**Hand-over note: suction pool cleaner, after the visit to the pool-care brand**

The customer sells pool care under its own name and has everything made under contract. It wants a suction pool cleaner for in-ground home pools whose owners won't put anything electrical in the water. We supply the cleaner head; they pack their own hoses.

**Volume and cost:** 20,000 a year. Works cost no more than 30 US dollars a head, tooling apart.

**What drives it:** only the pool's own filter pump, drawing 4 to 6 m³/h, with up to 0.5 bar of suction at the head.

**What it must do**
- Cover the floor at 2.5 m/min or faster, 4 hours a day, all year.
- Swallow leaves, grit and seed pods up to 8 mm thick.
- Cross drain covers standing 10 mm proud.
- Work down to 3 m, on plaster, tile or vinyl.
- Settle on its sole however it is thrown in.

**Hose:** the customer's 38 mm cuffs push on by hand. They need a spigot tapering from 36.4 mm at the tip to 39.8 mm over about 36 mm. The hose must not wind up as the head wanders. It drags sideways at the cuff with up to 20 N, and owners haul the head out by it with 100 N.

**Size and mass:** the assembled head must fit a carton 600 x 500 x 400 mm inside, and weigh under 2 kg dry.

**Environment:** chlorinated or salt water, and full sun on the deck.

**Owner's care:** anything that clogs or wears must come out by hand, without tools. The customer's present line fails here, and returns are costing them.

**Looks:** it is seen from above through clear water. No fasteners on show; the body in the brand's blue.

Process and suppliers are ours to choose.

**Design reasoning**

**What the water has to do**

The pump's flow must move the head, hold it down and carry the dirt. The outside loads are 0.5 bar of suction, a 100 N haul and 20 N of side drag at the cuff.

**A beating valve instead of a turbine**

A turbine with geared wheels has power enough: 10 N of thrust at 2.5 m/min is only 0.4 W. But an 8 mm seed pod must pass its blades, grit gets into its bearings, and a gear train eats into the 30 dollars. I choose a soft sleeve in the suction line that snaps shut and reopens. Each time, the checked water column tugs the head along.

The sleeve's waist is an oval of 16 x 20 mm. At 4 m³/h water passes it at 4.4 m/s, against 2.1 m/s at the outlet, so the pressure in it drops by ½ x 1000 x (4.4² - 2.1²) = 7.5 kPa, or 0.07 bar. The 1.5 mm silicone wall should buckle at 0.02 to 0.05 bar, an estimate to be tested. Suction then reaches the chamber round the sleeve, through the gap between an inner and an outer pipe, and pulls it open.

I expect six beats a second. That is 6 x 3,600 x 4 x 365 = 32 million a year, so the sleeve must be easy to replace.

Shut, it loads its seat with 0.5 bar over a 37.2 mm bore, which is 54 N. I design for 60 N.

**Why the tube leans 45 degrees**

The tug acts along the tube. At 45 degrees, 60 N gives 42 N forward and 42 N of lift. The pipe's tip lies 437 mm up the tube's axis. Leaning only 30 degrees from upright, the head would stand 429 mm high, too tall for the carton. At 60 degrees it would be 607 mm long, too long. At 45 degrees it is 364 mm high and 542 mm long.

**Held down by suction, not weight**

Resisting 42 N of lift by weight would take over 4 kg under water, against a 2 kg limit. So suction holds the head down. The footpad's ports alone should give about 13 N at 5 m³/h, which is too little. A soft disc, sweeping a 440 mm circle, should add some 35 N. Both are estimates.

The disc is TPU with a 2.6 mm web. Its seven lobes curl up until their undersides stand 14 mm off the floor, to ride over drain covers. Fine ribs keep a film of water under it. Fourteen slots leave about 1,300 mm² open, so a sealed rim can't choke the flow. It turns loosely on the footpad, and four fins on the frame keep it from folding up in front.

The footpad stands on eight TPU lugs. The ports between them are 9 mm high, for the 8 mm debris; everything downstream is wider.

**Landing on its sole**

Two foam blocks of about 72 cm³ fill the arch over the tube, and two zinc weights of about 52 g lie low in the hood. Sealed air pockets in the loop under the pipe bear some of its overhang. Sunk, the head weighs about 0.7 N. Vents in the sides of the arch let air out.

**One frame inside, one clean cover outside**

A hollow body in two halves would put a seam and screws on show. Instead an inner frame carries nearly everything, and a one-piece cover drops over it. Four stainless screws go up through the frame's foot into the cover, and the base hides their heads. Frame, cover, base, tube and seat are ASA, which stands sun better than ABS.

The tube is 55 mm across with a wall of at least 2 mm. With a modulus of 2,000 MPa it would collapse at about 580 x (2/26.5)³ = 0.25 MPa, or 2.5 bar, five times the suction. It is cemented to the seat in its foot, and the seat to the frame.

**A base that lets go for a thumb, not for a haul**

Screws would hold the base more surely, but the owner has no tools. A sprung catch at the back and a hook at the front hold it. If 100 N hangs from its centre, the catch takes 100 x 45/110 = 41 N and the hook 59 N. The catch's barb bites 1.1 mm over 14 mm of width, so the pressure is 2.7 MPa. That is low for ASA; the risk is the ledge bending away. I estimate that it drops 1.2 mm under the haul with the barb still engaged.

**A swivel without balls**

The outer pipe turns between an HDPE washer and the lip of a hand nut, with water as the lubricant. A ball race would cost more and rust or clog. Acetal is the usual bearing plastic, but chlorine attacks it.

The 20 N of drag acts 150 mm beyond the nut, which makes 3 N m. The pipe is guided over 20 mm, so its lower bearing takes about 150 N. Under the spiral grooves the pipe has a section modulus of about 1,440 mm³, so it sees 2.1 MPa, little for copolyester.

The nut's round thread grips 0.75 mm deep over three turns: 100 N / (π x 47 x 0.75 x 3) = 0.3 MPa. So shallow a thread lets the PP nut strip off its core without an unscrewing mould.

**Moulds for 20,000 a year**

At a minute a shot, 20,000 pieces take 330 hours, so single-cavity moulds suffice. The plastics are injection moulded, with draft of about 0.6 degrees on the long walls. The sleeve is moulded in silicone, the floats are steam-moulded from polyethylene beads, and the weights are zinc die castings, powder coated. Floats and weights are symmetrical, so one mould for each serves both sides. The nut is coloured through instead of plated. These choices serve the cost aim.

**Assembly, and the owner's hands**

Floats go onto the frame's pegs, and the caps are cemented on. Tube and seat are cemented together and pushed down through the collar until they snap. The cover follows with its weights and screws, then the locator, base and footpad. The sleeve, on its inner pipe, goes up through the mouth, turns and locks. Washer, outer pipe and nut follow, and the disc is stretched on last.

To change the sleeve, the owner pulls the disc off the footpad, unscrews the nut, takes off outer pipe and washer, lifts and turns the inner pipe, and pushes it down and out. The base drops when its button is pressed.

**Check against the brief**

- *Cost:* not costed, so 30 dollars a head isn't shown; quotes for the pieces and the assembly work have to be added up before release. The drive, the plain swivel, the shared moulds and the self-coloured nut serve it.
- *Pump flow:* missed at 4 m³/h: the hold falls to 48 x (4/5)² = 31 N, below the 42 N of lift. Whether the sleeve starts at that flow is to be tested. The hold also fades with the flow when the sleeve shuts, just as the lift comes, so it has to be measured through a whole beat. The disc's slots must shrink until it passes 42 N, and by as much as side drag needs; how far has to be tested, and may cost speed at 6 m³/h.
- *Suction of 0.5 bar:* met. The tube stands 2.5 bar, and the outer pipe, 1.4 mm thick under its grooves, about as much.
- *Speed:* to be tested. Six beats of 9 mm would give 3.2 m/min.
- *Duty:* to be tested; the sleeve's life is unknown.
- *Debris of 8 mm:* missed. The ports pass 9 mm when new, and 8 mm until 1 mm has worn off the lugs, but debris must first lift the soft disc, which sags to within 2 mm of the floor all round, under the lobes too. Ways over 8 mm high must lead from its rim to the ports; their shape has to be worked out with the hold.
- *Drain covers:* missed. The lobes clear 10 mm, but the scallops between them lie within 2 mm of the floor, and the footpad's lugs stand on it with steep faces. The lugs need ramps, and the scallops' edges must curl up past 10 mm too, to ride over covers and pods; this may cost some hold. That is short already, so curl and slots have to be worked out together.
- *Depth of 3 m, on all three floors:* to be tested; the foam may shrink, and plaster will wear the lugs.
- *Settling on its sole:* missed. I estimate that it rights itself from about 115 degrees backward, and a little more sideways or forward. Turned further, it waits for the hose to lift it. A wider arch with larger floats, and heavier weights, must right it from any side; their sizes have to be worked out within the 0.6 kg to spare.
- *Hose taper:* met, at 36.4 mm to 39.8 mm over 36 mm.
- *No winding up:* to be tested. The swivel turns without end, but nothing locks the nut. If it unscrews during a haul, the head can fall on someone's foot, so a thumb-released tongue on the frame must lock it. Its spring, its grip on the nut and the thumb's way to it have to be worked out.
- *Side drag:* missed. The pipe holds, but the head can tip: 20 N at 325 mm height is 6.5 N m. About the footpad's edge, 60 mm out, the 42 N of hold needed at 4 m³/h gives only 2.5 N m, and each beat's lift cancels that. So the hold must pass the lift by 6.5/0.18 = 36 N, and the soft disc must bear on the floor 180 mm out. Taller ribs along its lobes must stiffen it until it does. Their height has to be worked out, and a trial has to show that the hub still stretches off the footpad and that pods still pass between the ribs.
- *Haul of 100 N:* missed while the nut can unscrew. The catch is to be tested.
- *Carton:* met, at 542 x 440 x 364 mm in 600 x 500 x 400 mm.
- *Mass:* met by estimate, at 1.4 kg against 2 kg.
- *Volume:* met. At two a head and a minute a shot, floats and weights keep their moulds busy longest, for 670 of the year's 8,760 hours.
- *Chlorine, salt and sun:* to be tested over a season; the zinc depends on its coat.
- *Care without tools:* to be tested. The disc has to come off before the sleeve, and must stretch 7 percent to do so. The footpad comes out with the base but must then be unclipped from it.
- *Looks:* met for screws, none of which shows. The body is blue, but the brand has yet to confirm the shade. The hand nut, its lock and the base's button stay in view, because the owner has to reach them. Will the brand accept the nut?

The changes named above aren't yet in the model that follows. The nut's lock, the disc's new slots, curl, debris ways and stiffening, the footpad's ramps, and the arch, floats and weights that right the head must all be in before we release it.

design.py (build123d, millimetres) builds the pieces and their assembly, and ends with product, the parts list, where each made piece names the folder of its shop programs. Its other words: bodies: what moves as one, the first standing still; joins: how the copies of a body hold; joints: a tree, each at 0 in the pose drawn; stops: copies that meet at the end of a range; rolls: how it runs on the floor; order: each copy with the way it comes from, and how far; show: about six seconds of the product at work; comes_out: pulls right out; along: threaded on before the wire is fixed; limbs: a latch, tab or flap that bends as part of its piece; yearly: how many are made in a year; spec: the ratings, loads, sizes and flows of such a product; turn: leaves its place by turning; lead: screwed in along its way. Part 1 of 2:

FILE: design.py
"""Diaphragm suction pool cleaner: the head, without its hoses and deflector."""

import functools
import math
from itertools import accumulate

from build123d import *


DRAFT = 0.6
SLOPE = math.tan(math.radians(DRAFT))
PLAY, RUN = 0.2, 0.3  # clearance a side, between pieces that stand and pieces that turn

# The tube's axis. A station is a distance along it, from where it crosses the disc's axis.
LEAN = 45
AXIS_Z = 42
TUBE_AXIS = Plane(Pos(0, 0, AXIS_Z) * Rot(0, LEAN, 0))
TUBE_LINE = Axis(TUBE_AXIS.origin, TUBE_AXIS.z_dir)
SEAT_AT, SOCKET_END, CONE_AT, TUBE_AT = 12, 19, 28, 53
LINER_AT, COLLAR_AT, BOW_AT, NUT_AT, NUT_END = 166, 173.5, 200.5, 203, 250
CUFF_AT, TAPER_AT, TIP_AT = 384, 400, 437

# Disc
LOBES, DISC_TURN = 7, -82
DISC_R, DISC_HOLE_R, WEB = 220, 59.5, 2.6
SCALLOP_R, SCALLOP_AT, LOBE_CORNER = 62, 246, 24
RIM_Z, RIM_BEVEL = 14, 20
HUB_Z, HUB_T, HUB_R, HUB_STEP_R = 9.1, 4.2, 73, 80
HUB_LAND = 1.6  # the hole's straight part, which runs in the footpad's track
CURL_AT, CURL_R, CURL_ANGLE = 193, 35, 68
SLOT_AT, SLOT_L, SLOT_W = 92, 18, 7
FLUTE_W, FLUTE_GAP = 6, 2
FLUTE_TOP = [(117, 8.7), (123, 13), (200, 14), (217, 15.5)]
SIDE_RIB_ANGLE, SIDE_RIB_W = 8.5, 3
SIDE_RIB_TOP = [(129, 7.4), (200, 10.5), (214, 12.5)]
SOLE_RIBS, SOLE_RIB_W, SOLE_RIB_H, SOLE_RIB_FROM = 84, 1.6, 1, 70

# Footpad. It stands on eight lugs, and the ports between them are as high as the disc's hub.
# At 5 m3/h the ports (1200 mm2) hold it down with 13 N, or 21 N once 2 mm of the lugs is worn; the disc adds some 35 N.
PAD_R, MOUTH_R, PAD_LUG, PAD_SOLE = 63.5, 44, 3.5, 9
TRACK_R, TRACK_TOP, PAD_FLANGE_R, PAD_FLANGE_TOP, PAD_WALL = 59, 14.2, 68, 16.5, 3.5
PAD_BEAD, PAD_BEAD_Z, PAD_GROOVE_R = 1, 20, 58.2
PAD_PORTS = {angle: 42 if angle == 180 else 12 for angle in range(0, 360, 45)}  # way and width; the valve leaves by the rear one
PORT_FLARE = 10
PAD_KEY_W, PAD_KEY_H = 6, 3

# Base. It carries footpad and disc, and only the catch and the front hook hold it: it comes off by hand.
BASE_Z, BASE_T, BASE_R = 27, 2.5, 72
BASE_EAR = [(45, 70), (62, 63.1), (75.5, 55.8)]  # it lies against the hood's wall
BASE_TOP = BASE_Z + BASE_T
THROAT_R, THROAT_AT, INLET_AT, INLET_X = 22, -40, -14, -14  # the diaphragm goes in and out this way
SPIGOT_R, SPIGOT_H = TRACK_R - PAD_WALL + 0.1, 3
CLIP_ANGLES = [side * angle for angle in (30, 98, 152) for side in (-1, 1)]
CLIP_R, CLIP_W, CLIP_T = TRACK_R + PAD_BEAD + PLAY, 16, 2
SKIRT_FROM, SKIRT_TO, SKIRT_R, SKIRT_Z = 107, 142, 65, 17.5
POST_X, POST_Y, POST_W, POST_T = -68.5, 8, 9, 4
BARB, BARB_LAND, LEAD_IN = 1.1, 0.4, 25  # the barbs' ramps lean so many degrees from the way in
BARB_H = BARB_LAND + (BARB + PLAY) / math.tan(math.radians(LEAD_IN))
CATCH_W, CATCH_WINDOW, BUTTON_FRONT, BUTTON_TOP = 30, (-65.4, -55.4), -58, 54.5
CATCH_X, CATCH_T, CATCH_LEDGE, CATCH_BARB_W = -63.8, 1.7, 45.4, 14  # the arm's back, right under its barb
LEDGE_W, LEDGE_L, LEDGE_T = 32, 4, 2.4  # the ledge under the hood's window
LEDGE_TOP = CATCH_LEDGE - PLAY
BASE_RIB_X, BASE_RIB_Y, BASE_RIB_T, BASE_RIB_H = 25, 24, 1.6, 8  # ribs under the plate, round the inlet
CHEEK_X, CHEEK_Y, CHEEK_L, CHEEK_H = -59.5, 17.6, 19, 7  # ribs on the plate, beside the catch
HOOK_X, HOOK_W, HOOK_T, HOOK_LEDGE, HOOK_TOP = 46, 35, 2.3, 48.4, 52.2
SCREW_D, SCREW_L, PILOT_D, CLEAR_D, BOSS_D = 3.5, 13, 2.8, 3.9, 7.4  # they hold the cover to the frame
SCREWS = [(x, side * y) for x, y in ((16, 42), (60, 39)) for side in (-1, 1)]
CUP_D, CUP_DEPTH, CUP_WALL = 7.4, 3.3, 1.6  # room for the screws' heads
DOWELS, DOWEL_D, DOWEL_H = [(38, -41), (38, 41)], 4, 2.5

# Cover. A row: x and z of its back, the row's tilt, depth to its widest line, half width, fullness, narrowing 80 further on.
COVER_ROWS = [
    (-92, 27, 0, 97, 79, 2.1, 28), (-91, 33, 0, 96, 78, 2.1, 28), (-86.5, 39, 0, 91, 75.5, 2.1, 28),
    (-77.5, 43.5, 0, 82, 71, 2.2, 27), (-66.5, 47, 0, 70, 64, 2.3, 25), (-59.5, 50.5, 0, 62, 57.5, 2.5, 20),
    (-55, 56, 1, 57, 52, 2.7, 12), (-53.3, 65, 3, 54, 47.5, 2.9, 6), (-52.4, 78, 7, 53, 43.5, 3, 2),
    (-50.4, 96, 12, 51, 39, 3.1, 0), (-44.5, 116, 18, 47, 34.5, 3.3, 0), (-35, 137, 25, 42, 31, 3.5, 0),
    (-21.5, 157, 32, 38, 28.5, 3.7, 0), (-4.5, 175.5, 39, 35, 27.5, 4, 0), (15.5, 191.5, 47, 33, 27.5, 4.3, 0),
    (45.5, 208, 57, 31, 28.5, 4.7, 0), (75.5, 216.5, 66, 29, 30, 5, 0), (95, 218.5, 73, 27, 31, 5.5, 0),
    (104, 216.5, 76, 25, 31, 5.5, 0), (113, 211, 78, 22, 31, 5.5, 0)]
COVER_WALL, FLANK_LEAN, RELIEF = 2.6, 2, 0.6
HOOD_FRONT, DECK_Z, DECK_FROM, DECK_GAP, CROWN_W = 76, 47.5, 10, 30, 70
FLANK_EDGE = [(15, DECK_Z), (3, 52.2), (-2.5, 63), (-4, 84), (-1, 109), (7.5, 132), (21.5, 154), (42.5, 174), (74, 189.5), (99, 194.5)]
NOSE = [(108.5, 205), (103, 220)]
PANEL_BACK = [(-27, 60), (-31.5, 82), (-32, 104), (-27, 129), (-15, 154), (0, 171), (26, 191), (56, 204.5), (95, 212)]
PANEL_FRONT = [(-7.5, 60), (-9, 84), (-6.5, 108), (2, 133), (17.5, 157), (40, 178.5), (73, 194.5), (96, 199.5)]
PANEL_NOSE, PANEL_FOOT = (102, 206), (-17, 57)
VENTS, VENT_AT, VENT_TILT, VENT_PITCH, VENT_W, VENT_DEPTH, VENT_Y = 3, (-13.5, 167), 42, 4, 1.3, 6.5, 13
SEAM_FROM, SEAM_TO, SEAM_W = 40, 98, 1

# Frame: two bands and the web between them. A row: x, z, half width.
BAND_T, WEB_T = 3.6, 2.4
LINER_ROWS = [(6.5, 46.3, 55), (-0.5, 51, 50), (-5, 62, 43.5), (-6.5, 84, 36), (-3.5, 110, 29.5), (5, 133.5, 25.5),
              (19.5, 156, 24), (41, 176, 24), (62, 186.5, 25), (75, 189, 25.5), (85, 187.5, 26)]
LOOP_IN_ROWS = [(139.5, 126, 22), (135, 112, 20.5), (121.5, 93.5, 19), (96, 70.5, 18), (75, 56, 18), (58, 46.2, 19)]
LOOP_OUT_ROWS = [(72, 46, 17), (96, 56.5, 14), (125, 73.5, 12.5), (150, 95, 12.5), (164.5, 117, 14.5), (169.5, 135, 18), (167, 150, 22)]
LINER_ACROSS = [(-30, 27.5), (-15, 31), (0, 32), (15, 30.5), (29, 26)]  # across the tube: offset from its axis, half width
BOW_ACROSS = [(26, 27), (13, 31), (0, 32), (-13, 31), (-27, 27), (-36, 22)]
COLLAR_R, COLLAR_NECK_R, SOCKET_R = 31.3, 29.8, 25.2
FOOT_FROM, FOOT_TO, FOOT_W, FOOT_T, SPINE_GAP = -49, HOOD_FRONT - 1.5, 47, 3, 5
BOSS_Z = BASE_TOP + FOOT_T - (SCREWS[-1][1] - BOSS_D / 2) * SLOPE
FRONT_T, FRONT_OUTLINE = 2.8, [(55.3, BASE_TOP), (54.5, 34), (50.5, 40), (44, 44.2), (29, 44.6), (29, 46)]
FIN_YS, FIN_ROOT_T, FIN_TIP_T, FIN_FROM, FIN_TIP = (16, 47), 5.6, 3.4, HOOD_FRONT - 1.6, 96
FIN_Z, FIN_TIP_R, FIN_ROOT = 34.5, 4.5, (BASE_TOP, 41)
SNAP_AT, SNAP_L, SNAP_X, SNAP_W = 176, 4, 20, 5
KEY_AT, KEY_W, KEY_H = 190, 4, 1.6
CAP_FROM, CAP_TO = ((107, 79), (123, 72)), ((139, 132), (164, 116))  # where its ends meet the inner and the outer band
CAP_H, CAP_WALL, CAP_CORNER = 8, 1.5, 3.2
LUG_L, LUG_W, LUG_H = 10, 2, 6

# Trim: the floats fill the arch and the ballast lies under the deck. Sunk, the head weighs 0.7 N and rights itself from 115 degrees.
FLOAT_BACK = [(-44, 90), (-27, 132), (17, 181), (94, 214)]
FLOAT_FRONT = [(-9.5, 90), (1, 131.5), (38, 177.5), (94, 191)]
FLOAT_T, FLOAT_CORNER, PEGS, PEG_D, PEG_L = 20, 5, [(-12, 135), (43, 190)], 5, 12
BALLAST_FROM, BALLAST_TO, BALLAST_Y, BALLAST_W, BALLAST_T, BALLAST_CORNER = 10, 70, 31, 24, 6, 5
BALLAST_Z = BASE_TOP + FOOT_T - BALLAST_Y * SLOPE
GUSSET_L, GUSSET_T = 13, 1.5

# Two angle ribs under the hood's back stand on the frame's foot, and bear the pull of the catch.
REST_X, REST_Y, REST_L, REST_W, REST_T, REST_H = -45, 30, 13, 8, 1.2, 35
REST_Z = BASE_TOP + FOOT_T - REST_Y * SLOPE

# Tube, and the seat in its foot
TUBE_R, SEAT_NECK_R = 27.5, 23.4
TUBE_BORE_R, SEAT_BORE_R, SEAT_SPIGOT, CEMENT = 25.5, 18.6, 10, 0.05
THREAD_D, THREAD_LEAD, THREAD_AT, THREAD_TURNS, THREAD_TAPER = 47, 4, 208, 3, 1  # a round thread, which tapers with the nut's bore
THREAD_GRIP, THREAD_PLAY, THREAD_SHIFT = 0.75, 0.22, 1.6  # shallow enough for the nut to strip off its core
THREAD_DEPTH = THREAD_GRIP + RUN
NOTCH_AT, NECK_END, NECK_R, NECK_BORE_R = 221, 223.5, 22, 19.7
STEP_AT, STEP_W = 207, 0.7  # the locator's fingers latch under this step in the neck

# Diaphragm, 45 Shore A. Its waist buckles under 0.02 to 0.05 bar, and 4 m3/h through it lowers the pressure there by 0.07 bar.
# A row: station, half bore across the flats, half bore along them, wall.
DIAPHRAGM_ROWS = [(24, 15.6, 15.6, 2.8), (32, 14.8, 15.1, 2.6), (43, 12, 13, 2.1), (55, 8.8, 10.6, 1.6), (66, 8, 10, 1.5),
                  (77, 8.8, 10.6, 1.6), (90, 11.4, 12, 2.2), (97, 12.4, 12.6, 2.6), (104, 12.8, 12.8, 3)]
WAIST_AT, WAIST_L, STIFFENER_T, STIFFENER_R = 66, 22, 2.5, 17  # the ribs leave the waist's folds free
LIP_R, LIP_T, STRETCH = 21.6, 6, 1.5  # it is so much shorter than it sits, and pulls its lip and the bayonet home
EAR_W, EAR_T, EAR_H = 3.5, 3, 7  # two ears on the lip, by which a finger and thumb turn it straight
FLAT_L, FLAT_ROOT, FLAT_W, FLAT_SWING = 30, 13, 20, 16  # the flats that beat together
GRIP_BORE_R, GRIP_WALL, RING_AT, RING_L, RING_R = 14.2, 2.6, 113, 7, 18.3  # the cuff is 2% under the pipe's size
SQUEEZE = 0.2  # the pipe swells the cuff into the ring, and squeezes its wall by so much

# Inner pipe, locator and thrust washer.
INNER_AT, INNER_STOP, INNER_END, INNER_R, INNER_BORE_R, INNER_BEAD = 108, 124, 432, 14.5, 13, 0.3
TAB_R, TAB_W, TAB_T, TAB_DROP, TAB_TURN = 17.4, 5, 3, 1.5, 60  # the locked tabs lie 30 degrees from their ways
LOCATOR_AT, LOCATOR_FLOOR_AT, LOCATOR_FLOOR, LOCATOR_RIM_R = 204, 221.5, 4, 18.6
GUIDE_R, WAY_W, FUNNEL_W, STOP_W = 16.3, 6, 35, 2
LOCATOR_PORTS, LOCATOR_PORT_W, LOCATOR_PORT_R = (5, 115), 12, 16
FINGER_W, FINGER_L, FINGER_SLOT, FINGER_BARB = 9, 15, 1.8, 0.45
WASHER_AT, WASHER_T, WASHER_FLOOR, WASHER_BORE_R, WASHER_HOLE_R = 227.5, 10.5, 1.5, 19.3, 16.2
TAB_AT, INNER_MIDDLE = LOCATOR_FLOOR_AT + LOCATOR_FLOOR - TAB_DROP, (INNER_AT + INNER_END) / 2

# Outer pipe. Its tip is the taper of a 38 mm pool-hose cuff. It runs in the washer and in the nut's lip, and can cock by 0.4 degrees.
PIPE_R, CUFF_R, TIP_R, PIPE_BORE_R = 19.4, 20, 18.2, 17.7
PIPE_AT, FLANGE_AT, FLANGE_R, FLANGE_T, END_PLAY = WASHER_AT + WASHER_FLOOR + 0.5, WASHER_AT + WASHER_T, 22.4, 3.5, 0.3
SPIRALS, SPIRAL_LEAD, SPIRAL_W, SPIRAL_DEPTH = 4, 108, 5.6, 0.45
PIPE_RIBS, PIPE_RIB_W, PIPE_RIB_FROM, PIPE_RIB_AT = 6, 1.4, 400, 418  # they centre the inner pipe and keep the gap round it open

# Hand nut: radius, station
NUT_RIM_R, NUT_WAIST_R, NUT_STEP = 29, 26.4, 222
LIP_AT, LIP_FILLET = FLANGE_AT + FLANGE_T + END_PLAY, 0.6
NUT_BARREL = [(27.8, NUT_STEP), (26.7, 236), (24.2, 248.5)]
NUT_FLUTES, NUT_FLUTE_R = 8, 12
NUT_TURN = 180 / NUT_FLUTES  # as it stands when tight
NUT_FLUTE_FLOOR = [(27.4, 208), (26.4, 211), (26, 215), (25.8, 222), (25.4, 233), (24.8, 242), (23.2, 251)]

LOW = (Align.CENTER, Align.CENTER, Align.MIN)


def beside_axis(station, offset):
    """x and z of a point at that station, offset toward the tube's underside."""
    point = TUBE_AXIS.from_local_coords((offset, 0, station))
    return point.X, point.Z


def on_axis(station):
    return TUBE_AXIS.location * Pos(0, 0, station)


def turned(corners, start=0):
    """The half section of a round piece, from (radius, height) corners; start is the height of its origin."""
    with BuildSketch(Plane.XZ) as section:
        with BuildLine():
            Polyline(*((r, z - start) for r, z in corners), close=True)
        make_face()
    return section.sketch.face()


def above_base(corners):
    """Corners (x, z), taken from the base plate's underside."""
    return [(x, z - BASE_Z) for x, z in corners]


def blend(rows, count):
    """Rows at even steps, on curves that pass through the given ones and never overshoot them."""
    steps = [math.dist(a[:2], b[:2]) for a, b in zip(rows, rows[1:])]
    rates = [[(v - u) / h for u, v in zip(a, b)] for a, b, h in zip(rows, rows[1:], steps)]
    slopes = [rates[0], *([2 * p * q / (p + q) if p * q > 0 else 0 for p, q in zip(a, b)] for a, b in zip(rates, rates[1:])), rates[-1]]
    starts, out = [0, *accumulate(steps)], []
    for i in range(count):
        run = i * starts[-1] / (count - 1)
        k = max(j for j in range(len(steps)) if starts[j] <= run)
        t, h = (run - starts[k]) / steps[k], steps[k]
        out.append([(1 + 2 * t) * (1 - t) ** 2 * a + t * (1 - t) ** 2 * h * p + t * t * (3 - 2 * t) * b + t * t * (t - 1) * h * q
                    for a, b, p, q in zip(rows[k], rows[k + 1], slopes[k], slopes[k + 1])])
    return out


def cover_section(x, z, tilt, depth, half, fullness, narrowing):
    """Points round one row of the cover: along one flank, round the back and along the other."""
    lean, side = math.tan(math.radians(FLANK_LEAN)), []
    for angle in range(5, 91, 5):
        c, s = math.cos(math.radians(angle)), math.sin(math.radians(angle))
        reach = (abs(c) ** fullness + s ** fullness) ** (-1 / fullness)
        side.append((depth * (1 - reach * c), (half - lean * depth * reach * c) * reach * s))
    side += [(depth + d, half + lean * d - narrowing * (d / 80) ** 2) for d in (depth * k / 11 for k in range(1, 14))]
    plane = Plane(Pos(x, 0, z) * Rot(0, tilt, 0))
    return [plane.from_local_coords(p) for p in [*((d, -y) for d, y in reversed(side)), (0, 0), *side]]


@functools.cache
def cover_body(inset=0):
    """Arch and hood as one smooth solid, or what lies that far under their skin."""
    grid = [cover_section(*row) for row in blend(COVER_ROWS, 52)]
    wires, last = [], len(grid) - 1
    for i, row in enumerate(grid):
        points = []
        for j, point in enumerate(row):
            along = grid[min(i + 1, last)][j] - grid[max(i - 1, 0)][j]
            around = row[min(j + 1, len(row) - 1)] - row[max(j - 1, 0)]
            inward = around.cross(along).normalized() * inset
            if i in (0, last):
                out = (row[0] - row[len(row) // 2]).cross(row[-1] - row[0]).normalized() * (1 if i else -1)
                inward += out * (inset / 2 - inward.dot(out))
            points.append(point + inward)
        wires.append(Wire([Edge.make_spline(points, parameters=list(range(len(points)))), Edge.make_line(points[-1], points[0])]))
    return Solid.make_loft(wires)


@functools.cache
def cover_opening():
    """All that is cut from the cover's front, seen from the side."""
    with BuildPart() as opening:
        with BuildSketch(Plane.XZ):
            with BuildLine():
                Polyline(NOSE[-1], (NOSE[-1][0], 240), (180, 240), (180, 15), (HOOD_FRONT, 15), (HOOD_FRONT, DECK_Z), FLANK_EDGE[0])
                ThreePointArc(*FLANK_EDGE[:3])
                Spline(FLANK_EDGE[2:])
                ThreePointArc(FLANK_EDGE[-1], *NOSE)
            make_face()
        extrude(amount=100, both=True)
        with BuildPart(mode=Mode.SUBTRACT):  # the deck and the hood's end are crowned, for draft
            with BuildSketch(Plane.YZ):
                Polygon((-CROWN_W, 0), (CROWN_W, 0), (CROWN_W, DECK_Z), (0, DECK_Z + CROWN_W * SLOPE), (-CROWN_W, DECK_Z), align=None)
            extrude(amount=HOOD_FRONT + 2)
            with BuildSketch():
                Polygon((0, -CROWN_W), (HOOD_FRONT, -CROWN_W), (HOOD_FRONT + CROWN_W * SLOPE, 0), (HOOD_FRONT, CROWN_W), (0, CROWN_W), align=None)
            extrude(amount=DECK_Z + 2, mode=Mode.INTERSECT)
    return opening.part


def cover_skin():
    """The cover's outside, as a solid."""
    with BuildPart() as panels:  # they stand proud of the flanks
        with BuildSketch(Plane.XZ):
            with BuildLine():
                Spline(PANEL_BACK)
                ThreePointArc(PANEL_BACK[-1], PANEL_NOSE, PANEL_FRONT[-1])
                Spline(PANEL_FRONT)
                ThreePointArc(PANEL_FRONT[0], PANEL_FOOT, PANEL_BACK[0])
            make_face()
        extrude(amount=70, both=True)
        add(cover_body(-RELIEF), mode=Mode.INTERSECT)
    with BuildPart() as seam:  # along the crown
        with Locations(((SEAM_FROM + SEAM_TO) / 2, 0, PANEL_FRONT[-1][1])):
            Box(SEAM_TO - SEAM_FROM, SEAM_W, 30, align=LOW)
        add(cover_body(RELIEF), mode=Mode.SUBTRACT)
    with BuildPart() as skin:
        add(cover_body())
        add(panels.part)
        add(cover_opening(), mode=Mode.SUBTRACT)
        add(seam.part, mode=Mode.SUBTRACT)
    return skin.part


def cover_room():
    """The hollow under the cover, round its deck, its four screw bosses, its two rests and the catch's ledge."""
    with BuildPart() as room:
        add(cover_body(COVER_WALL))
        with Locations(*((DECK_FROM + 60, side * (DECK_GAP + 30), DECK_Z - COVER_WALL) for side in (-1, 1))):
            Box(120, 60, 10, align=LOW, mode=Mode.SUBTRACT)
        with BuildSketch(Plane.XY.offset(BOSS_Z)):
            with Locations(*SCREWS):
                Circle(BOSS_D / 2)
        extrude(amount=DECK_Z - BOSS_Z - 2, taper=-DRAFT, mode=Mode.SUBTRACT)
        with BuildSketch(Plane.XY.offset(BALLAST_Z + BALLAST_T)):  # gussets, which clamp the ballast
            with Locations(*SCREWS):
                Rectangle(GUSSET_T, GUSSET_L)
        extrude(amount=DECK_Z - BALLAST_Z - BALLAST_T - 2, taper=-DRAFT, mode=Mode.SUBTRACT)
        with BuildSketch(Plane.XY.offset(REST_Z)):  # rests
            with Locations((REST_X, REST_Y)):
                Rectangle(REST_L, REST_T, align=(Align.MAX, Align.MIN))
                Rectangle(REST_T, REST_W, align=(Align.MAX, Align.MIN))
            mirror(about=Plane.XZ)
        extrude(amount=REST_H, dir=(0, 0, 1), taper=-DRAFT, mode=Mode.SUBTRACT)
        with BuildSketch(Plane.XY.offset(LEDGE_TOP - LEDGE_T)):  # ledge
            with Locations((CATCH_X - PLAY, 0)):
                Rectangle(LEDGE_L, LEDGE_W, align=(Align.MAX, Align.CENTER))
        extrude(amount=LEDGE_T + 1, taper=-DRAFT, mode=Mode.SUBTRACT)
        with BuildSketch(Plane.XY.offset(LEDGE_TOP - LEDGE_T)):  # the way for the catch's arm, before the ledge
            with Locations((CATCH_X - PLAY, 0)):
                Rectangle(LEDGE_L, LEDGE_W, align=(Align.MIN, Align.CENTER))
        extrude(amount=LEDGE_T, taper=DRAFT)
        with Locations(*((x, y, BOSS_Z) for x, y in SCREWS)):
            Cone(PILOT_D / 2 + 0.07, PILOT_D / 2 - 0.08, DECK_Z - BOSS_Z - 2.8, align=LOW)
    return room.part


def cover_holes():
    """The vents that let the air out of the arch, and the window for the catch."""
    with BuildPart() as holes:
        for side in (-1, 1):
            with BuildSketch(Plane((VENT_AT[0], side * VENT_Y, VENT_AT[1]), x_dir=(1, 0, 0), z_dir=(0, side, 0)).rotated((0, VENT_TILT, 0))):
                with GridLocations(1, VENT_PITCH, 1, VENTS):
                    Rectangle(2 * VENT_DEPTH, VENT_W)
            extrude(amount=15, taper=-2)
        with BuildSketch(Plane.XY.offset(LEDGE_TOP)):
            with Locations((sum(CATCH_WINDOW) / 2, 0)):
                Rectangle(CATCH_WINDOW[1] - CATCH_WINDOW[0], CATCH_W + 0.6)
        extrude(amount=15, taper=-DRAFT)
    return holes.part


def make_cover():
    with BuildPart() as cover:
        add(cover_skin())
        add(cover_holes(), mode=Mode.SUBTRACT)
        add(cover_room(), mode=Mode.SUBTRACT)
    return cover.part


INNER_BAND = [*LINER_ROWS, *((*beside_axis(LINER_AT, v), w) for v, w in LINER_ACROSS), *LOOP_IN_ROWS]
OUTER_BAND = [*LOOP_OUT_ROWS, *((*beside_axis(BOW_AT, v), w) for v, w in BOW_ACROSS)]


@functools.cache
def band_path(inner):
    return Edge.make_spline([(x, 0, z) for x, z, _ in (INNER_BAND if inner else OUTER_BAND)])


def band_sections(inner, count):
    """Sections along one of the frame's bands: drafted from the middle, with round edges."""
    path, sections = band_path(inner), []
    for k, (*_, half) in enumerate(blend(INNER_BAND if inner else OUTER_BAND, count)):
        edge = BAND_T / 2 - half * SLOPE
        with BuildSketch(Plane(path @ (k / (count - 1)), x_dir=(0, 1, 0), z_dir=path % (k / (count - 1)))) as section:
            with BuildLine():
                for s in (-1, 1):
                    Polyline((s * (half - 1), edge), (0, BAND_T / 2))
                    Polyline((s * (half - 1), -edge), (0, -BAND_T / 2))
                    ThreePointArc((s * (half - 1), edge), (s * half, 0), (s * (half - 1), -edge))
            make_face()
        sections.append(section.sketch.face())
    return sections


def pocket_sides():
    """Points along the two bands' faces, from one end of the caps' pocket to the other."""
    sides = []
    for k, inner in enumerate((True, False)):
        path = band_path(inner)
        a, b = (min((i / 500 for i in range(501)), key=lambda t: (path @ t - Vector(end[k][0], 0, end[k][1])).length) for end in (CAP_FROM, CAP_TO))
        spots = [path @ t + (path % t).cross(Vector(0, 1, 0)) * (BAND_T / 2 + PLAY) for t in (a + (b - a) * i / 4 for i in range(5))]
        sides.append([(p.X, p.Z) for p in spots])
    return sides


def pocket_outline(inset):
    inner, outer = pocket_sides()
    with BuildSketch(Plane.XZ) as outline:
        with BuildLine():
            first = ThreePointArc(*inner[:3])
            TangentArc(inner[2], inner[4], tangent=first % 1)
            Line(inner[4], outer[4])
            ThreePointArc(*outer[::2])
            Line(outer[0], inner[0])
        make_face()
        fillet([v for v in outline.vertices() if math.dist((v.X, v.Y), inner[2]) > 1], CAP_CORNER)
        offset(amount=-inset)
    return outline.sketch


def throat_bore(station):
    return THROAT_R + (station - INLET_AT) * SLOPE


def frame_bore():
    """The throat, and the tube's way through socket and collar, each with its lead-in."""
    top = TUBE_R + PLAY + (NUT_AT - LINER_AT) * SLOPE
    socket = throat_bore(SOCKET_END - 0.4)
    return [(0, THROAT_AT), (throat_bore(THROAT_AT), THROAT_AT), (socket, SOCKET_END - 0.4), (socket + 0.3, SOCKET_END),  # throat and socket
            (SEAT_NECK_R + 0.3, SOCKET_END), (SEAT_NECK_R + 0.5, CONE_AT - 1), (TUBE_R + PLAY, TUBE_AT - 3),  # saddle
            (TUBE_R + PLAY, LINER_AT - 5), (top, BOW_AT + 0.5), (top + 0.8, NUT_AT), (0, NUT_AT)]  # collar


def frame_keyway(end):
    with BuildPart() as keyway:
        with BuildSketch(TUBE_AXIS.offset(KEY_AT - 0.5)):
            with Locations((-TUBE_R, 0)):
                Rectangle(2 * (KEY_H + PLAY), KEY_W + PLAY)  # snug at its foot, since the key takes the nut's torque
        extrude(amount=end - KEY_AT, taper=-DRAFT)
    return keyway.part


def fin_outline():
    with BuildSketch(Plane.XZ) as fin:
        Polygon((FIN_FROM, FIN_ROOT[0] + 0.2), (FIN_TIP, FIN_Z - FIN_TIP_R), (FIN_TIP, FIN_Z + FIN_TIP_R), (FIN_FROM, FIN_ROOT[1] - 0.1), align=None)
        fillet(fin.vertices().group_by(Axis.X)[-1], FIN_TIP_R - 0.5)
    return fin.sketch


def hook_slot():
    """The way for the base's front hook, up through foot, web and tongue. Its front wall leans back, square to the tube."""
    rise, length = HOOK_LEDGE - BASE_Z, PLAY + HOOK_T + BARB + 0.5
    with BuildPart() as slot:
        for z, along, width in ((BASE_Z, length + 1 + rise, HOOK_W + 1.5), (HOOK_LEDGE + 0.1, length, HOOK_W + 0.5)):
            with BuildSketch(Plane((HOOK_X - PLAY, 0, z))):
                Rectangle(along, width, align=(Align.MIN, Align.CENTER))
        loft()
    return slot.part


def make_frame():
    spine = [(x + SPINE_GAP * math.cos(math.radians(t)), z - SPINE_GAP * math.sin(math.radians(t))) for x, z, t, *_ in COVER_ROWS[7:-2]]
    inner, outer = ([(p.X, p.Z) for p in (band_path(side) @ (k / 60) for k in range(61))] for side in (True, False))
    foot = BASE_TOP + 1
    with BuildPart() as frame:
        with BuildSketch(Plane.XZ):  # web
            with BuildLine():
                Spline(outer[:-1])
                Line(outer[-2], spine[-1])
                Spline(spine)
                Polyline(spine[0], (FOOT_FROM + 1, foot), (FOOT_TO, foot), (FOOT_TO, outer[0][1]), outer[0])
            make_face()
            with BuildLine():
                Spline(inner)
                Line(inner[-1], inner[0])
            make_face(mode=Mode.SUBTRACT)
        extrude(amount=WEB_T / 2, both=True)
        loft(band_sections(True, 70))
        loft(band_sections(False, 40))
        collar = turned([(0, LINER_AT), (COLLAR_NECK_R, LINER_AT), (COLLAR_NECK_R, COLLAR_AT - 1), (COLLAR_R - 0.7, COLLAR_AT - 0.6),
                         (COLLAR_R, COLLAR_AT + 0.6), (COLLAR_R, BOW_AT - 4),
                         (COLLAR_NECK_R + 0.5, BOW_AT - 2.5), (COLLAR_NECK_R + 0.5, BOW_AT), (0, BOW_AT)])
        revolve(TUBE_AXIS.location * collar, TUBE_LINE)
        with BuildSketch(Plane.YZ.offset(FOOT_FROM)):  # foot
            Polygon((-FOOT_W, BASE_TOP), (FOOT_W, BASE_TOP), (FOOT_W, BASE_TOP + FOOT_T - FOOT_W * SLOPE), (0, BASE_TOP + FOOT_T),
                    (-FOOT_W, BASE_TOP + FOOT_T - FOOT_W * SLOPE), align=None)
        extrude(amount=FOOT_TO - FOOT_FROM)
        with BuildSketch(Plane.XY.offset(BASE_TOP)):  # notches for the screws and dowels
            for (x, y), width in [*((spot, CLEAR_D) for spot in SCREWS), *((spot, DOWEL_D + 0.1) for spot in DOWELS)]:
                with Locations(Pos(x, y) * Rot(0, 0, math.copysign(90, y))):
                    half, mouth = width / 2, width / 2 + FOOT_W * SLOPE
                    Polygon((-half, -half), (FOOT_W, -mouth), (FOOT_W, mouth), (-half, half), align=None)
        extrude(amount=FOOT_T, mode=Mode.SUBTRACT)
        with BuildSketch(Plane.YZ.offset(DECK_FROM - 4)):  # the tongue that fills the gap in the hood's deck
            half, lean, top = DECK_GAP - 0.4, DECK_GAP * SLOPE, DECK_Z + (CROWN_W - DECK_GAP) * SLOPE
            Polygon((-half, top - 2.5), (0, top - 2.5 - lean), (half, top - 2.5), (half, top), (0, top + lean), (-half, top), align=None)
        extrude(amount=HOOD_FRONT - 0.2 - DECK_FROM + 4)
        with BuildPart():  # throat and socket
            throat = turned([(0, THROAT_AT), (THROAT_R + 2.2, THROAT_AT), (SOCKET_R, SOCKET_END), (0, SOCKET_END)])
            revolve(TUBE_AXIS.location * throat, TUBE_LINE)
            split(bisect_by=Plane.XY.offset(foot))
        with BuildPart():  # the wall that closes the hood
            half = FRONT_OUTLINE[0][0] + 1
            back, face, lean = HOOD_FRONT - FRONT_T + 0.5, HOOD_FRONT, half * SLOPE
            with BuildSketch():
                Polygon((back - lean, 0), (back, -half), (face, -half), (face + lean, 0), (face, half), (back, half), align=None)
            extrude(amount=DECK_Z)
            with BuildSketch(Plane.YZ.offset(HOOD_FRONT)):
                Polygon(*FRONT_OUTLINE, (0, DECK_Z - 1), *((-y, z) for y, z in reversed(FRONT_OUTLINE)), align=None)
            extrude(amount=2 * FRONT_T, both=True, mode=Mode.INTERSECT)
        with BuildPart():  # fins, which keep the disc from folding up
            with BuildSketch():
                with Locations(*((0, side * y) for y in FIN_YS for side in (-1, 1))):
                    Polygon((FIN_FROM - 1, -FIN_ROOT_T / 2), (FIN_TIP + 1, -FIN_TIP_T / 2),
                            (FIN_TIP + 1, FIN_TIP_T / 2), (FIN_FROM - 1, FIN_ROOT_T / 2), align=None)
            extrude(amount=DECK_Z)
            extrude(fin_outline(), amount=FRONT_OUTLINE[0][0], both=True, mode=Mode.INTERSECT)
        for side in (-1, 1):
            with BuildSketch(Plane.XZ):  # pegs for the floats
                with Locations(*PEGS):
                    Circle(PEG_D / 2)
            extrude(amount=PEG_L, dir=(0, side, 0), taper=DRAFT)
            with BuildSketch(Plane.XZ):  # lugs at the ends of the caps
                near, far = pocket_sides()
                for end, way in ((0, -1), (-1, 1)):
                    a, b = Vector(near[end]), Vector(far[end])
                    with Locations(Pos((a + b) / 2) * Rot(0, 0, math.degrees(math.atan2(b.Y - a.Y, b.X - a.X))) * Pos(0, way * LUG_W / 2)):
                        Rectangle(LUG_L, LUG_W)
            extrude(amount=LUG_H, dir=(0, side, 0), taper=DRAFT)
        revolve(TUBE_AXIS.location * turned(frame_bore()), TUBE_LINE, mode=Mode.SUBTRACT)
        add(frame_keyway(NUT_AT + 1), mode=Mode.SUBTRACT)
        add(hook_slot(), mode=Mode.SUBTRACT)
        with Locations(on_axis(SNAP_AT) * Pos(SNAP_X, 0, 0)):  # windows for the tube's barbs
            Box(SNAP_W + 2 * PLAY, 2 * COLLAR_R, SNAP_L, align=LOW, mode=Mode.SUBTRACT)
    return frame.part


def make_float():
    with BuildPart() as block:
        with BuildSketch() as outline:
            with BuildLine():
                for side in (FLOAT_BACK, FLOAT_FRONT):
                    TangentArc(*side[2:], tangent=ThreePointArc(*side[:3]) % 1)
                for end in (0, -1):
                    Line(FLOAT_BACK[end], FLOAT_FRONT[end])
            make_face()
            corners = outline.vertices().sort_by(Axis.X)
            fillet([*corners[:2], *corners[-2:]], FLOAT_CORNER)
        extrude(amount=FLOAT_T / 2, taper=2)
        mirror(about=Plane.XY)
        with BuildSketch():
            with Locations(*PEGS):
                Circle(PEG_D / 2 - 0.4)
        extrude(amount=FLOAT_T / 2, both=True, taper=-1, mode=Mode.SUBTRACT)
    return block.part


def make_ballast():  # it hangs on two of the cover's bosses
    with BuildPart() as ballast:
        with BuildSketch():
            with Locations((BALLAST_FROM, BALLAST_Y)):
                RectangleRounded(BALLAST_TO - BALLAST_FROM, BALLAST_W, BALLAST_CORNER, align=Align.MIN)
            with Locations(*((x, y) for x, y in SCREWS if y > 0)):
                Circle(BOSS_D / 2 + RUN, mode=Mode.SUBTRACT)
        extrude(amount=BALLAST_T / 2, both=True, taper=3)
    return ballast.part


def make_left_cap():  # it seals a pocket of air, which bears some of the pipes' overhang
    with BuildPart() as cap:
        extrude(pocket_outline(PLAY), amount=CAP_H, dir=(0, 1, 0), taper=1)
        fillet(cap.faces().sort_by(Axis.Y)[-1].edges(), CAP_WALL - 0.3)
        extrude(pocket_outline(PLAY + CAP_WALL), amount=CAP_H - CAP_WALL - PLAY, dir=(0, 1, 0), taper=1, mode=Mode.SUBTRACT)
        fillet(cap.faces().filter_by(Plane.XZ).sort_by(Axis.Y)[1].edges(), 0.5)
    return cap.part


def make_right_cap():
    with BuildPart() as cap:
        add(mirror(make_left_cap(), Plane.XZ, mode=Mode.PRIVATE))
    return cap.part


def clip_window():
    """The way through the plate down to a clip's barb."""
    with BuildPart() as window:
        with BuildSketch(Plane.XY.offset(PAD_BEAD_Z - 0.1 - BASE_Z)):
            with Locations((CLIP_R - 1, 0)):
                Rectangle(2, CLIP_W + 1)
        extrude(amount=BASE_TOP - PAD_BEAD_Z + 1, taper=-DRAFT)
    return window.part


def catch_windows():
    """The ways through the plate up to the catch: behind its arm to the barb, and before it to the button's underside."""
    front = CATCH_X + CATCH_T
    with BuildPart() as windows:
        with BuildSketch(Plane.XY.offset(CATCH_LEDGE - BASE_Z)):
            with Locations((CATCH_X, 0)):
                Rectangle(BARB + 1, CATCH_BARB_W + 0.6, align=(Align.MAX, Align.CENTER))
        extrude(amount=BASE_Z - CATCH_LEDGE, taper=-DRAFT)
        with BuildSketch(Plane.XZ):
            Polygon(*above_base([(front + 0.4, BASE_Z), (BUTTON_FRONT + 0.8, BASE_Z), (BUTTON_FRONT + 0.5, BUTTON_TOP - 2),
                                 (BUTTON_FRONT, BUTTON_TOP - 2), (front + 0.1, CATCH_LEDGE + BARB_H - 0.3)]), align=None)
        extrude(amount=CATCH_W / 2 + 0.5, both=True)
    return windows.part


def screw_cups():
    """The room for the screws' heads."""
    with BuildPart() as cups:
        with BuildSketch(Plane.XY.offset(BASE_T - CUP_DEPTH)):
            with Locations(*SCREWS):
                Circle(CUP_D / 2)
        extrude(amount=CUP_DEPTH, taper=-2)
    return cups.part


def hook_window():
    """The way through the plate up to the front hook's barb. The frame's foot closes it."""
    with BuildPart() as window:
        with BuildSketch(Plane.XY.offset(HOOK_LEDGE - BASE_Z)):
            with Locations((HOOK_X + 0.2, 0)):
                Rectangle(BARB + 2, HOOK_W + 0.6, align=(Align.MAX, Align.CENTER))
        extrude(amount=BASE_Z - HOOK_LEDGE, taper=-DRAFT)
    return window.part


def make_base():
    foot = PAD_FLANGE_TOP + PLAY
    with BuildPart() as base:
        with BuildSketch():
            Circle(BASE_R)
            with BuildLine():
                Line((0, BASE_EAR[0][1]), BASE_EAR[0])
                ThreePointArc(*BASE_EAR)
                Line(BASE_EAR[-1], (BASE_EAR[-1][0], 0))
                mirror(about=Plane.XZ)
                Line((0, -BASE_EAR[0][1]), (0, BASE_EAR[0][1]))
            make_face()
            with Locations((INLET_X, 0)):
                Ellipse(THROAT_R / math.sin(math.radians(LEAN)) + 1.5, THROAT_R, mode=Mode.SUBTRACT)
        extrude(amount=BASE_T)
        with BuildPart(mode=Mode.PRIVATE) as clip:  # holds the footpad by its bead
            with BuildSketch():
                with Locations((CLIP_R + CLIP_T / 2 - 1, 0)):
                    Rectangle(CLIP_T + 2.3, CLIP_W)
            extrude(amount=foot - BASE_Z, taper=DRAFT)
            with BuildSketch(Plane.XZ):
                barb = PAD_GROOVE_R + PLAY
                Polygon(*above_base([(barb - 0.15, BASE_Z), (barb, PAD_BEAD_Z - 1), (CLIP_R + 0.6, foot),
                                     (barb - 2, foot), (barb - 2, BASE_Z)]), align=None)
            extrude(amount=CLIP_W, both=True, mode=Mode.SUBTRACT)
        for angle in CLIP_ANGLES:
            with Locations(Rot(0, 0, angle)):
                add(clip.part)
                add(clip_window(), mode=Mode.SUBTRACT)
        skirt = turned([(SKIRT_R - 1.8, BASE_Z), (SKIRT_R - 1.6, SKIRT_Z), (SKIRT_R - 0.2, SKIRT_Z), (SKIRT_R, BASE_Z)], BASE_Z)
        for start in (SKIRT_FROM, -SKIRT_TO):  # skirts, which keep leaves out from under the hood
            revolve(Rot(0, 0, start) * skirt, revolution_arc=SKIRT_TO - SKIRT_FROM)
        with BuildSketch():
            with Locations((POST_X, -POST_Y), (POST_X, POST_Y)):  # posts, which do the same at the rear
                Rectangle(POST_T, POST_W)
        extrude(amount=foot - BASE_Z, taper=DRAFT)
        revolve(turned([(SPIGOT_R - 1.8, 0), (SPIGOT_R - 1.7, -SPIGOT_H), (SPIGOT_R - 0.8, -SPIGOT_H),  # it backs the footpad's wall
                        (SPIGOT_R - 0.05, 1.2 - SPIGOT_H), (SPIGOT_R, 0)]))
        with BuildPart():  # ribs, which keep the plate flat between catch and hook; their ends leave the footpad's wall free to give
            with BuildSketch():
                with GridLocations(1, 2 * BASE_RIB_Y, 1, 2):
                    Rectangle(2 * SPIGOT_R, BASE_RIB_T)
                with Locations((BASE_RIB_X, 0)):
                    Rectangle(BASE_RIB_T, 2 * SPIGOT_R)
            extrude(amount=-BASE_RIB_H, taper=DRAFT)
            revolve(turned([(0, 0), (SPIGOT_R - 1.2, 0), (SPIGOT_R - 1.2, -SPIGOT_H), (SPIGOT_R - 5, -BASE_RIB_H), (0, -BASE_RIB_H)]), mode=Mode.INTERSECT)
        with BuildSketch(Plane.XY.offset(BASE_T)):  # cheeks, which keep the catch's root from tilting
            with Locations((CHEEK_X, -CHEEK_Y), (CHEEK_X, CHEEK_Y)):
                Rectangle(CHEEK_L, BASE_RIB_T)
        extrude(amount=CHEEK_H, taper=DRAFT)
        with BuildSketch():
            with Locations((SPIGOT_R + 1, 0)):  # key for the footpad
                Rectangle(PAD_WALL + 0.5, PAD_KEY_W - 2 * PLAY)
        extrude(amount=PLAY - PAD_KEY_H, taper=DRAFT)
        with BuildPart():  # a sprung arm, whose button lies in the hood's window
            with BuildSketch(Plane.XZ):
                Polygon(*above_base([(CATCH_X - 0.2, BASE_TOP), (BUTTON_FRONT + 0.3, BASE_TOP), (BUTTON_FRONT, BUTTON_TOP),
                                     (BUTTON_FRONT - 0.6, BUTTON_TOP), (CATCH_X, CATCH_LEDGE + BARB_H + 1)]), align=None)
            extrude(amount=CATCH_W, both=True)
            with BuildSketch(Plane.XY.offset(BASE_T)):
                Rectangle(2 * BASE_R, CATCH_W + 0.4)
            extrude(amount=BUTTON_TOP, taper=DRAFT, mode=Mode.INTERSECT)
        with BuildSketch(Plane.XZ):  # its barb
            tip = CATCH_X - PLAY - BARB
            Polygon(*above_base([(tip, CATCH_LEDGE), (CATCH_X + 0.5, CATCH_LEDGE), (CATCH_X + 0.5, CATCH_LEDGE + BARB_H),
                                 (CATCH_X, CATCH_LEDGE + BARB_H), (tip, CATCH_LEDGE + BARB_LAND)]), align=None)
        extrude(amount=CATCH_BARB_W / 2, both=True)
        add(catch_windows(), mode=Mode.SUBTRACT)
        with BuildPart():  # latches on the frame's tongue, under the tube
            with BuildSketch(Plane.XZ):
                barb, front = HOOK_X - PLAY - BARB, HOOK_X + HOOK_T
                Polygon(*above_base([(barb - 0.3, BASE_TOP), (front + 0.3, BASE_TOP), (front, HOOK_TOP), (HOOK_X + 0.8, HOOK_TOP),
                                     (HOOK_X, HOOK_LEDGE + BARB_H), (barb, HOOK_LEDGE + BARB_LAND)]), align=None)
            extrude(amount=HOOK_W, both=True)
            with BuildSketch(Plane.XY.offset(BASE_T)):
                Rectangle(2 * BASE_R, HOOK_W + 0.4)
            extrude(amount=HOOK_TOP, taper=DRAFT, mode=Mode.INTERSECT)
        add(hook_window(), mode=Mode.SUBTRACT)
        with BuildPart(mode=Mode.PRIVATE) as dowel:  # for the frame
            revolve(turned([(0, 0), (DOWEL_D / 2, 0), (DOWEL_D / 2 - 0.05, DOWEL_H - 0.5), (DOWEL_D / 2 - 0.5, DOWEL_H), (0, DOWEL_H)]))
        with Locations(*((x, y, BASE_T) for x, y in DOWELS)):
            add(dowel.part)
        with BuildSketch():  # closed cups, so that no water passes the screws
            with Locations(*SCREWS):
                Circle(CUP_D / 2 + CUP_WALL)
        extrude(amount=BASE_T - CUP_DEPTH - CUP_WALL, taper=2)
        add(screw_cups(), mode=Mode.SUBTRACT)
    return base.part


def pad_ports():
    """The suction ports. The rear one is arched in line with the throat, so that the valve passes with the footpad on."""
    with BuildPart() as ports:
        with BuildPart():
            with Locations(on_axis(INLET_AT)):
                Cylinder(LIP_R + PLAY, PAD_R, align=(Align.CENTER, Align.CENTER, Align.MAX))
            revolve(turned([(TRACK_R - PAD_WALL - 0.2, PAD_LUG), (TRACK_R, PAD_LUG), (TRACK_R, BASE_Z), (TRACK_R - PAD_WALL + 0.1, BASE_Z)]), mode=Mode.INTERSECT)
        for angle, width in PAD_PORTS.items():
            with BuildSketch(Plane.YZ.rotated((0, 0, angle)).offset(MOUTH_R - 10)):
                Trapezoid(width + 2 * PAD_SOLE * math.tan(math.radians(PORT_FLARE)), PAD_SOLE, 90 - PORT_FLARE, align=(Align.CENTER, Align.MIN))
            extrude(amount=PAD_R - MOUTH_R + 11)
    return ports.part


def make_footpad():
    bore = TRACK_R - PAD_WALL
    with BuildPart() as pad:
        revolve(turned([(MOUTH_R + 1, 0), (PAD_R - 4, 0), (PAD_R - 1, PAD_LUG), (PAD_R, PAD_SOLE), (TRACK_R, PAD_SOLE), (TRACK_R, TRACK_TOP),
                        (PAD_FLANGE_R, TRACK_TOP + 0.2), (PAD_FLANGE_R, PAD_FLANGE_TOP - 0.2), (PAD_GROOVE_R, PAD_FLANGE_TOP), (PAD_GROOVE_R, PAD_BEAD_Z),
                        (TRACK_R + PAD_BEAD, PAD_BEAD_Z), (TRACK_R + PAD_BEAD, BASE_Z - 2), (TRACK_R - 0.5, BASE_Z), (bore + 0.3, BASE_Z),
                        (bore, PAD_LUG + 1.5), (bore - 1, PAD_LUG + 0.5), (MOUTH_R + 0.5, PAD_LUG), (MOUTH_R, PAD_LUG - 1)]))
        add(pad_ports(), mode=Mode.SUBTRACT)
        with BuildSketch(Plane.XY.offset(BASE_Z - PAD_KEY_H)):  # keyway
            with Locations((TRACK_R - 1, 0)):
                Rectangle(3 * PAD_WALL, PAD_KEY_W)
        extrude(amount=PAD_KEY_H, taper=-2, mode=Mode.SUBTRACT)
    return pad.part


def disc_line(lift, angle=CURL_ANGLE):
    """The disc's underside, lifted by so much: it sags from the hub to the floor, then curls up to that angle."""
    sag = math.atan2(HUB_Z - SOLE_RIB_H, CURL_AT - HUB_STEP_R)
    curl = [(CURL_AT + (CURL_R - lift) * math.sin(a), 0, SOLE_RIB_H + CURL_R - (CURL_R - lift) * math.cos(a))
            for a in (-sag, math.radians(angle / 2), math.radians(angle))]
    return Edge.make_line((HUB_STEP_R, 0, HUB_Z + lift), curl[0]), Edge.make_three_point_arc(*curl)


def disc_rib(top, width, lift):
    """A drafted rib along x, from the line that lies lift above the disc's underside up to the points of top."""
    web, curl = disc_line(lift, 80)
    with BuildPart() as rib:
        with BuildSketch(Plane.YZ):
            Trapezoid(width, top[-1][1] + 1, 90 - 4 * width / FLUTE_W, align=(Align.CENTER, Align.MIN))
        extrude(amount=DISC_R + 5)
        with BuildSketch(Plane.XZ):
            Polygon((top[0][0] - 3, 0), (DISC_R + 5, 0), (DISC_R + 5, top[-1][1]), *reversed(top), align=None)
        extrude(amount=width, both=True, mode=Mode.INTERSECT)
        above = Face(Wire([web, curl, *Wire.make_polygon([curl @ 1, (HUB_STEP_R, 0, CURL_R), web @ 0], close=False).edges()]))
        extrude(above, amount=width, both=True, mode=Mode.INTERSECT)
    return rib.part


def flute_hollow():
    """The groove under a lobe's long rib."""
    return disc_rib([(FLUTE_TOP[0][0] + 5, FLUTE_TOP[0][1] - 2), (FLUTE_TOP[1][0] + 3, FLUTE_TOP[1][1] - 2.2),
                     (FLUTE_TOP[2][0], FLUTE_TOP[2][1] - 2), (FLUTE_TOP[3][0] + 1, FLUTE_TOP[3][1] - 2)], FLUTE_GAP + 0.4, -0.9)


def make_disc():
    under, top = disc_line(0), disc_line(WEB)
    hub = Wire.make_polygon([top[0] @ 0, (HUB_STEP_R - 1, 0, HUB_Z + WEB + 0.8), (HUB_R + 1, 0, HUB_Z + WEB + 1),
                             (HUB_R, 0, HUB_Z + HUB_T), (DISC_HOLE_R + 1, 0, HUB_Z + HUB_T), (DISC_HOLE_R, 0, HUB_Z + HUB_T - 1),
                             (DISC_HOLE_R, 0, HUB_Z + HUB_T - 1 - HUB_LAND), (DISC_HOLE_R + 0.2, 0, HUB_Z), under[0] @ 0], close=False)
    with BuildPart() as disc:
        revolve(Face(Wire([*under, Edge.make_line(under[1] @ 1, top[1] @ 1), *top, *hub.edges()])))
        with PolarLocations(0, LOBES):
            add(disc_rib(FLUTE_TOP, FLUTE_W, WEB / 2))
        with PolarLocations(0, LOBES), PolarLocations(0, 2, -SIDE_RIB_ANGLE, 2 * SIDE_RIB_ANGLE, endpoint=True):
            add(disc_rib(SIDE_RIB_TOP, SIDE_RIB_W, WEB / 2))
        with PolarLocations(0, LOBES):
            add(flute_hollow(), mode=Mode.SUBTRACT)
        with BuildSketch():
            with PolarLocations(SLOT_AT, 2 * LOBES):
                SlotOverall(SLOT_L, SLOT_W, rotation=90)
        extrude(amount=RIM_Z, mode=Mode.SUBTRACT)
        with BuildPart(mode=Mode.PRIVATE) as sole_rib:  # keeps a film of water under the disc; two of them bridge each slot
            with BuildSketch(Plane.XZ):
                Polygon((SOLE_RIB_FROM, HUB_Z + 0.5), (HUB_STEP_R - 4, HUB_Z - SOLE_RIB_H + 0.2), (CURL_AT - 2, 0), (CURL_AT + 3, SOLE_RIB_H + 0.8),
                        (HUB_STEP_R, HUB_Z + 0.8), align=None)
            extrude(amount=SOLE_RIB_W / 2, both=True)
        with PolarLocations(0, SOLE_RIBS, 180 / SOLE_RIBS):
            add(sole_rib.part)
        with BuildSketch() as plan:
            Circle(DISC_R + RIM_Z * math.tan(math.radians(RIM_BEVEL)))
            with PolarLocations(SCALLOP_AT, LOBES, 180 / LOBES):
                Circle(SCALLOP_R, mode=Mode.SUBTRACT)
            fillet(plan.vertices(), LOBE_CORNER)
        extrude(amount=2 * RIM_Z, taper=RIM_BEVEL, mode=Mode.INTERSECT)
    return disc.part


def thread_radius(station):
    """The crest of the tube's thread."""
    return THREAD_D / 2 + (THREAD_AT + THREAD_TURNS * THREAD_LEAD - station) * math.tan(math.radians(THREAD_TAPER))

def thread(crest, way):
    """The round thread, from +x. Its root lies outward (way 1) or inward (way -1) of its crest."""
    sunk, flank, half = THREAD_DEPTH + 0.3, 0.25, 0.65
    with BuildPart() as ridge:
        with BuildSketch(Plane.XZ):
            with BuildLine():
                ThreePointArc((crest + way * flank, -half), (crest, 0), (crest + way * flank, half))
                Polyline(*((crest + way * depth, side * (half + depth - flank)) for depth, side in ((flank, 1), (sunk, 1), (sunk, -1), (flank, -1))))
            make_face()
        with BuildLine():
            Helix(THREAD_LEAD, THREAD_TURNS * THREAD_LEAD, crest, cone_angle=-THREAD_TAPER)
        sweep(is_frenet=True)
    return ridge.part


def tube_bore(station):
    return TUBE_BORE_R - (station - TUBE_AT) * SLOPE


def neck_bore(station):
    return NECK_BORE_R + (station - STEP_AT) * SLOPE


def make_tube():
    shoulder = NUT_AT - 3.5
    with BuildPart() as tube:
        revolve(turned([(TUBE_BORE_R, TUBE_AT), (TUBE_R, TUBE_AT), (TUBE_R, NUT_AT),  # barrel
                        (THREAD_D / 2, NUT_AT), *((thread_radius(s) - THREAD_DEPTH, s) for s in (NUT_AT + 1, NECK_END - 1)), (NECK_R, NECK_END),  # neck
                        (neck_bore(NECK_END) + 0.4, NECK_END), (neck_bore(NECK_END - 0.6), NECK_END - 0.6), (NECK_BORE_R, STEP_AT),  # the locator's seat
                        (NECK_BORE_R + STEP_W, STEP_AT), (NECK_BORE_R + STEP_W + 0.1, NUT_AT - 1), (tube_bore(shoulder), shoulder)], TUBE_AT))
        with Locations(Pos(0, 0, THREAD_AT - TUBE_AT) * Rot(0, 0, 90)):
            add(thread(thread_radius(THREAD_AT), -1))
        with BuildPart():  # barbs, which snap into the collar's windows and hold the tube while its cement sets
            top = SNAP_AT + SNAP_L - 0.5
            revolve(turned([(TUBE_R - 1, SNAP_AT + PLAY), (TUBE_R, SNAP_AT + PLAY), (TUBE_R + 1, top - 0.6),
                            (TUBE_R + 1, top), (TUBE_R - 1, top)], TUBE_AT))
            with Locations((SNAP_X, 0, SNAP_AT - TUBE_AT)):
                Box(SNAP_W, 2 * COLLAR_R, SNAP_L, align=LOW, mode=Mode.INTERSECT)
        with Locations((-TUBE_R, 0, KEY_AT - TUBE_AT)):  # key
            Box(2 * KEY_H, KEY_W, BOW_AT - KEY_AT, align=LOW)
        with Locations((0, 0, NOTCH_AT - TUBE_AT)):  # notches for the locator's keys
            Box(THREAD_D + 1, KEY_W + 2 * PLAY, 5, align=LOW, mode=Mode.SUBTRACT)
    return tube.part


def make_seat():
    end, foot = TUBE_AT + SEAT_SPIGOT, throat_bore(SEAT_AT) - CEMENT
    with BuildPart() as seat:
        revolve(turned([(SEAT_BORE_R, SEAT_AT), (foot - 0.4, SEAT_AT), (foot, SEAT_AT + 0.6),  # the diaphragm's lip bears on this face
                        (throat_bore(SOCKET_END) - CEMENT, SOCKET_END), (SEAT_NECK_R - 0.1, SOCKET_END),  # it stands on the socket's rim
                        (SEAT_NECK_R, CONE_AT), (TUBE_R, TUBE_AT - 1.4), (TUBE_R, TUBE_AT),  # cone
                        (TUBE_BORE_R - CEMENT, TUBE_AT), (tube_bore(end) - CEMENT, end - 0.8), (tube_bore(end) - 0.6, end),  # spigot
                        (TUBE_BORE_R - 1.9, end), (TUBE_BORE_R - 2.1, TUBE_AT - 3),
                        (SEAT_NECK_R - 2.6, CONE_AT), (SEAT_BORE_R + 0.08, SOCKET_END - 1)], SEAT_AT))
    return seat.part


def diaphragm_sections(share):
    """Ovals along the diaphragm's waist, so far through its wall."""
    with BuildPart() as sections:
        for station, across, along, wall in DIAPHRAGM_ROWS:
            with BuildSketch(Plane.XY.offset(station - SEAT_AT).rotated((0, 0, 90))):
                Ellipse(along + share * wall, across + share * wall)
    return [plane.from_local_coords(plane.to_local_coords(face)) for face, plane in zip(sections.pending_faces, sections.pending_face_planes)]


def make_diaphragm():
    (start, inlet, _, inlet_wall), (end, outlet, _, outlet_wall) = DIAPHRAGM_ROWS[0], DIAPHRAGM_ROWS[-1]
    lip, cuff, groove = SEAT_AT + STRETCH, GRIP_BORE_R, GRIP_BORE_R + GRIP_WALL
    with BuildPart() as diaphragm:
        loft(diaphragm_sections(1))
        with BuildSketch(Plane.YZ):  # stiffening ribs, before and behind the waist
            sunk = DIAPHRAGM_ROWS[4][2] + 0.5
            rib = [(inlet, start + 1), (STIFFENER_R, WAIST_AT - 25), (sunk, WAIST_AT - WAIST_L / 2 + 3),
                   (sunk, WAIST_AT + WAIST_L / 2 - 3), (STIFFENER_R - 1, WAIST_AT + 24), (outlet, end - 1)]
            Polygon(*((y, z - SEAT_AT) for y, z in rib), *((-y, z - SEAT_AT) for y, z in reversed(rib)), align=None)
        extrude(amount=STIFFENER_T / 2, both=True)
        loft(diaphragm_sections(0), mode=Mode.SUBTRACT)
        revolve(turned([(inlet + 1.5, lip - LIP_T), (LIP_R, lip - LIP_T), (LIP_R, lip),  # the inlet's lip, which suction presses onto the seat
                        (inlet + inlet_wall, lip), (inlet + inlet_wall, start),  # it turns freely in the seat's bore
                        (inlet, start), (inlet + 0.3, SEAT_AT)], SEAT_AT))
        with BuildSketch(Plane.XY.offset(lip - LIP_T - SEAT_AT)):  # ears
            with GridLocations(1, 2 * LIP_R - EAR_W - 1, 1, 2):
                RectangleRounded(EAR_T, EAR_W, 0.8)
        extrude(amount=-EAR_H, taper=2)
        revolve(turned([(outlet, end), (outlet + outlet_wall, end), (RING_R - 0.5, RING_AT - 2),  # the outlet's cuff
                        (RING_R - 0.5, RING_AT), (groove, RING_AT), (groove, RING_AT + RING_L), (RING_R - 0.5, RING_AT + RING_L),  # the ring's groove
                        (groove, INNER_STOP), (cuff + 0.9, INNER_STOP), (cuff, INNER_STOP - 3),  # lead-in for the pipe
                        (cuff, RING_AT), (cuff - 0.3, INNER_AT),  # beyond the ring it is free to stretch over the pipe's bead, and seals there
                        (INNER_BORE_R, INNER_AT)], SEAT_AT))
    return diaphragm.part


def make_retaining_ring():
    bore = INNER_R + GRIP_WALL - SQUEEZE
    with BuildPart() as ring:
        revolve(turned([(bore + 0.5, 0), (RING_R, 0), (RING_R - 0.1, RING_L), (bore + 0.5, RING_L), (bore, RING_L - 0.5), (bore + 0.08, 0.5)]))
    return ring.part


def make_inner_pipe():
    with BuildPart() as pipe:
        revolve(turned([(INNER_BORE_R, INNER_AT), (INNER_R - 0.5, INNER_AT), (INNER_R + INNER_BEAD, INNER_AT + 3.5), (INNER_R, INNER_AT + 4),  # bead
                        (INNER_R, INNER_STOP), (INNER_R + 2, INNER_STOP), (INNER_R + 2, INNER_STOP + 2), (INNER_R, INNER_STOP + 2.5),  # stop
                        (INNER_R, INNER_END - 1), (INNER_R - 0.5, INNER_END),
                        (INNER_BORE_R, INNER_END), (INNER_BORE_R - (INNER_MIDDLE - INNER_AT) * SLOPE, INNER_MIDDLE)], INNER_AT))
        with BuildSketch(Plane.XY.offset(TAB_AT - INNER_AT)):  # bayonet tabs
            Circle(TAB_R)
            Rectangle(2 * TAB_R + 1, TAB_W, mode=Mode.INTERSECT)
            Circle(INNER_R - 1, mode=Mode.SUBTRACT)
        extrude(amount=TAB_T)
    return pipe.part
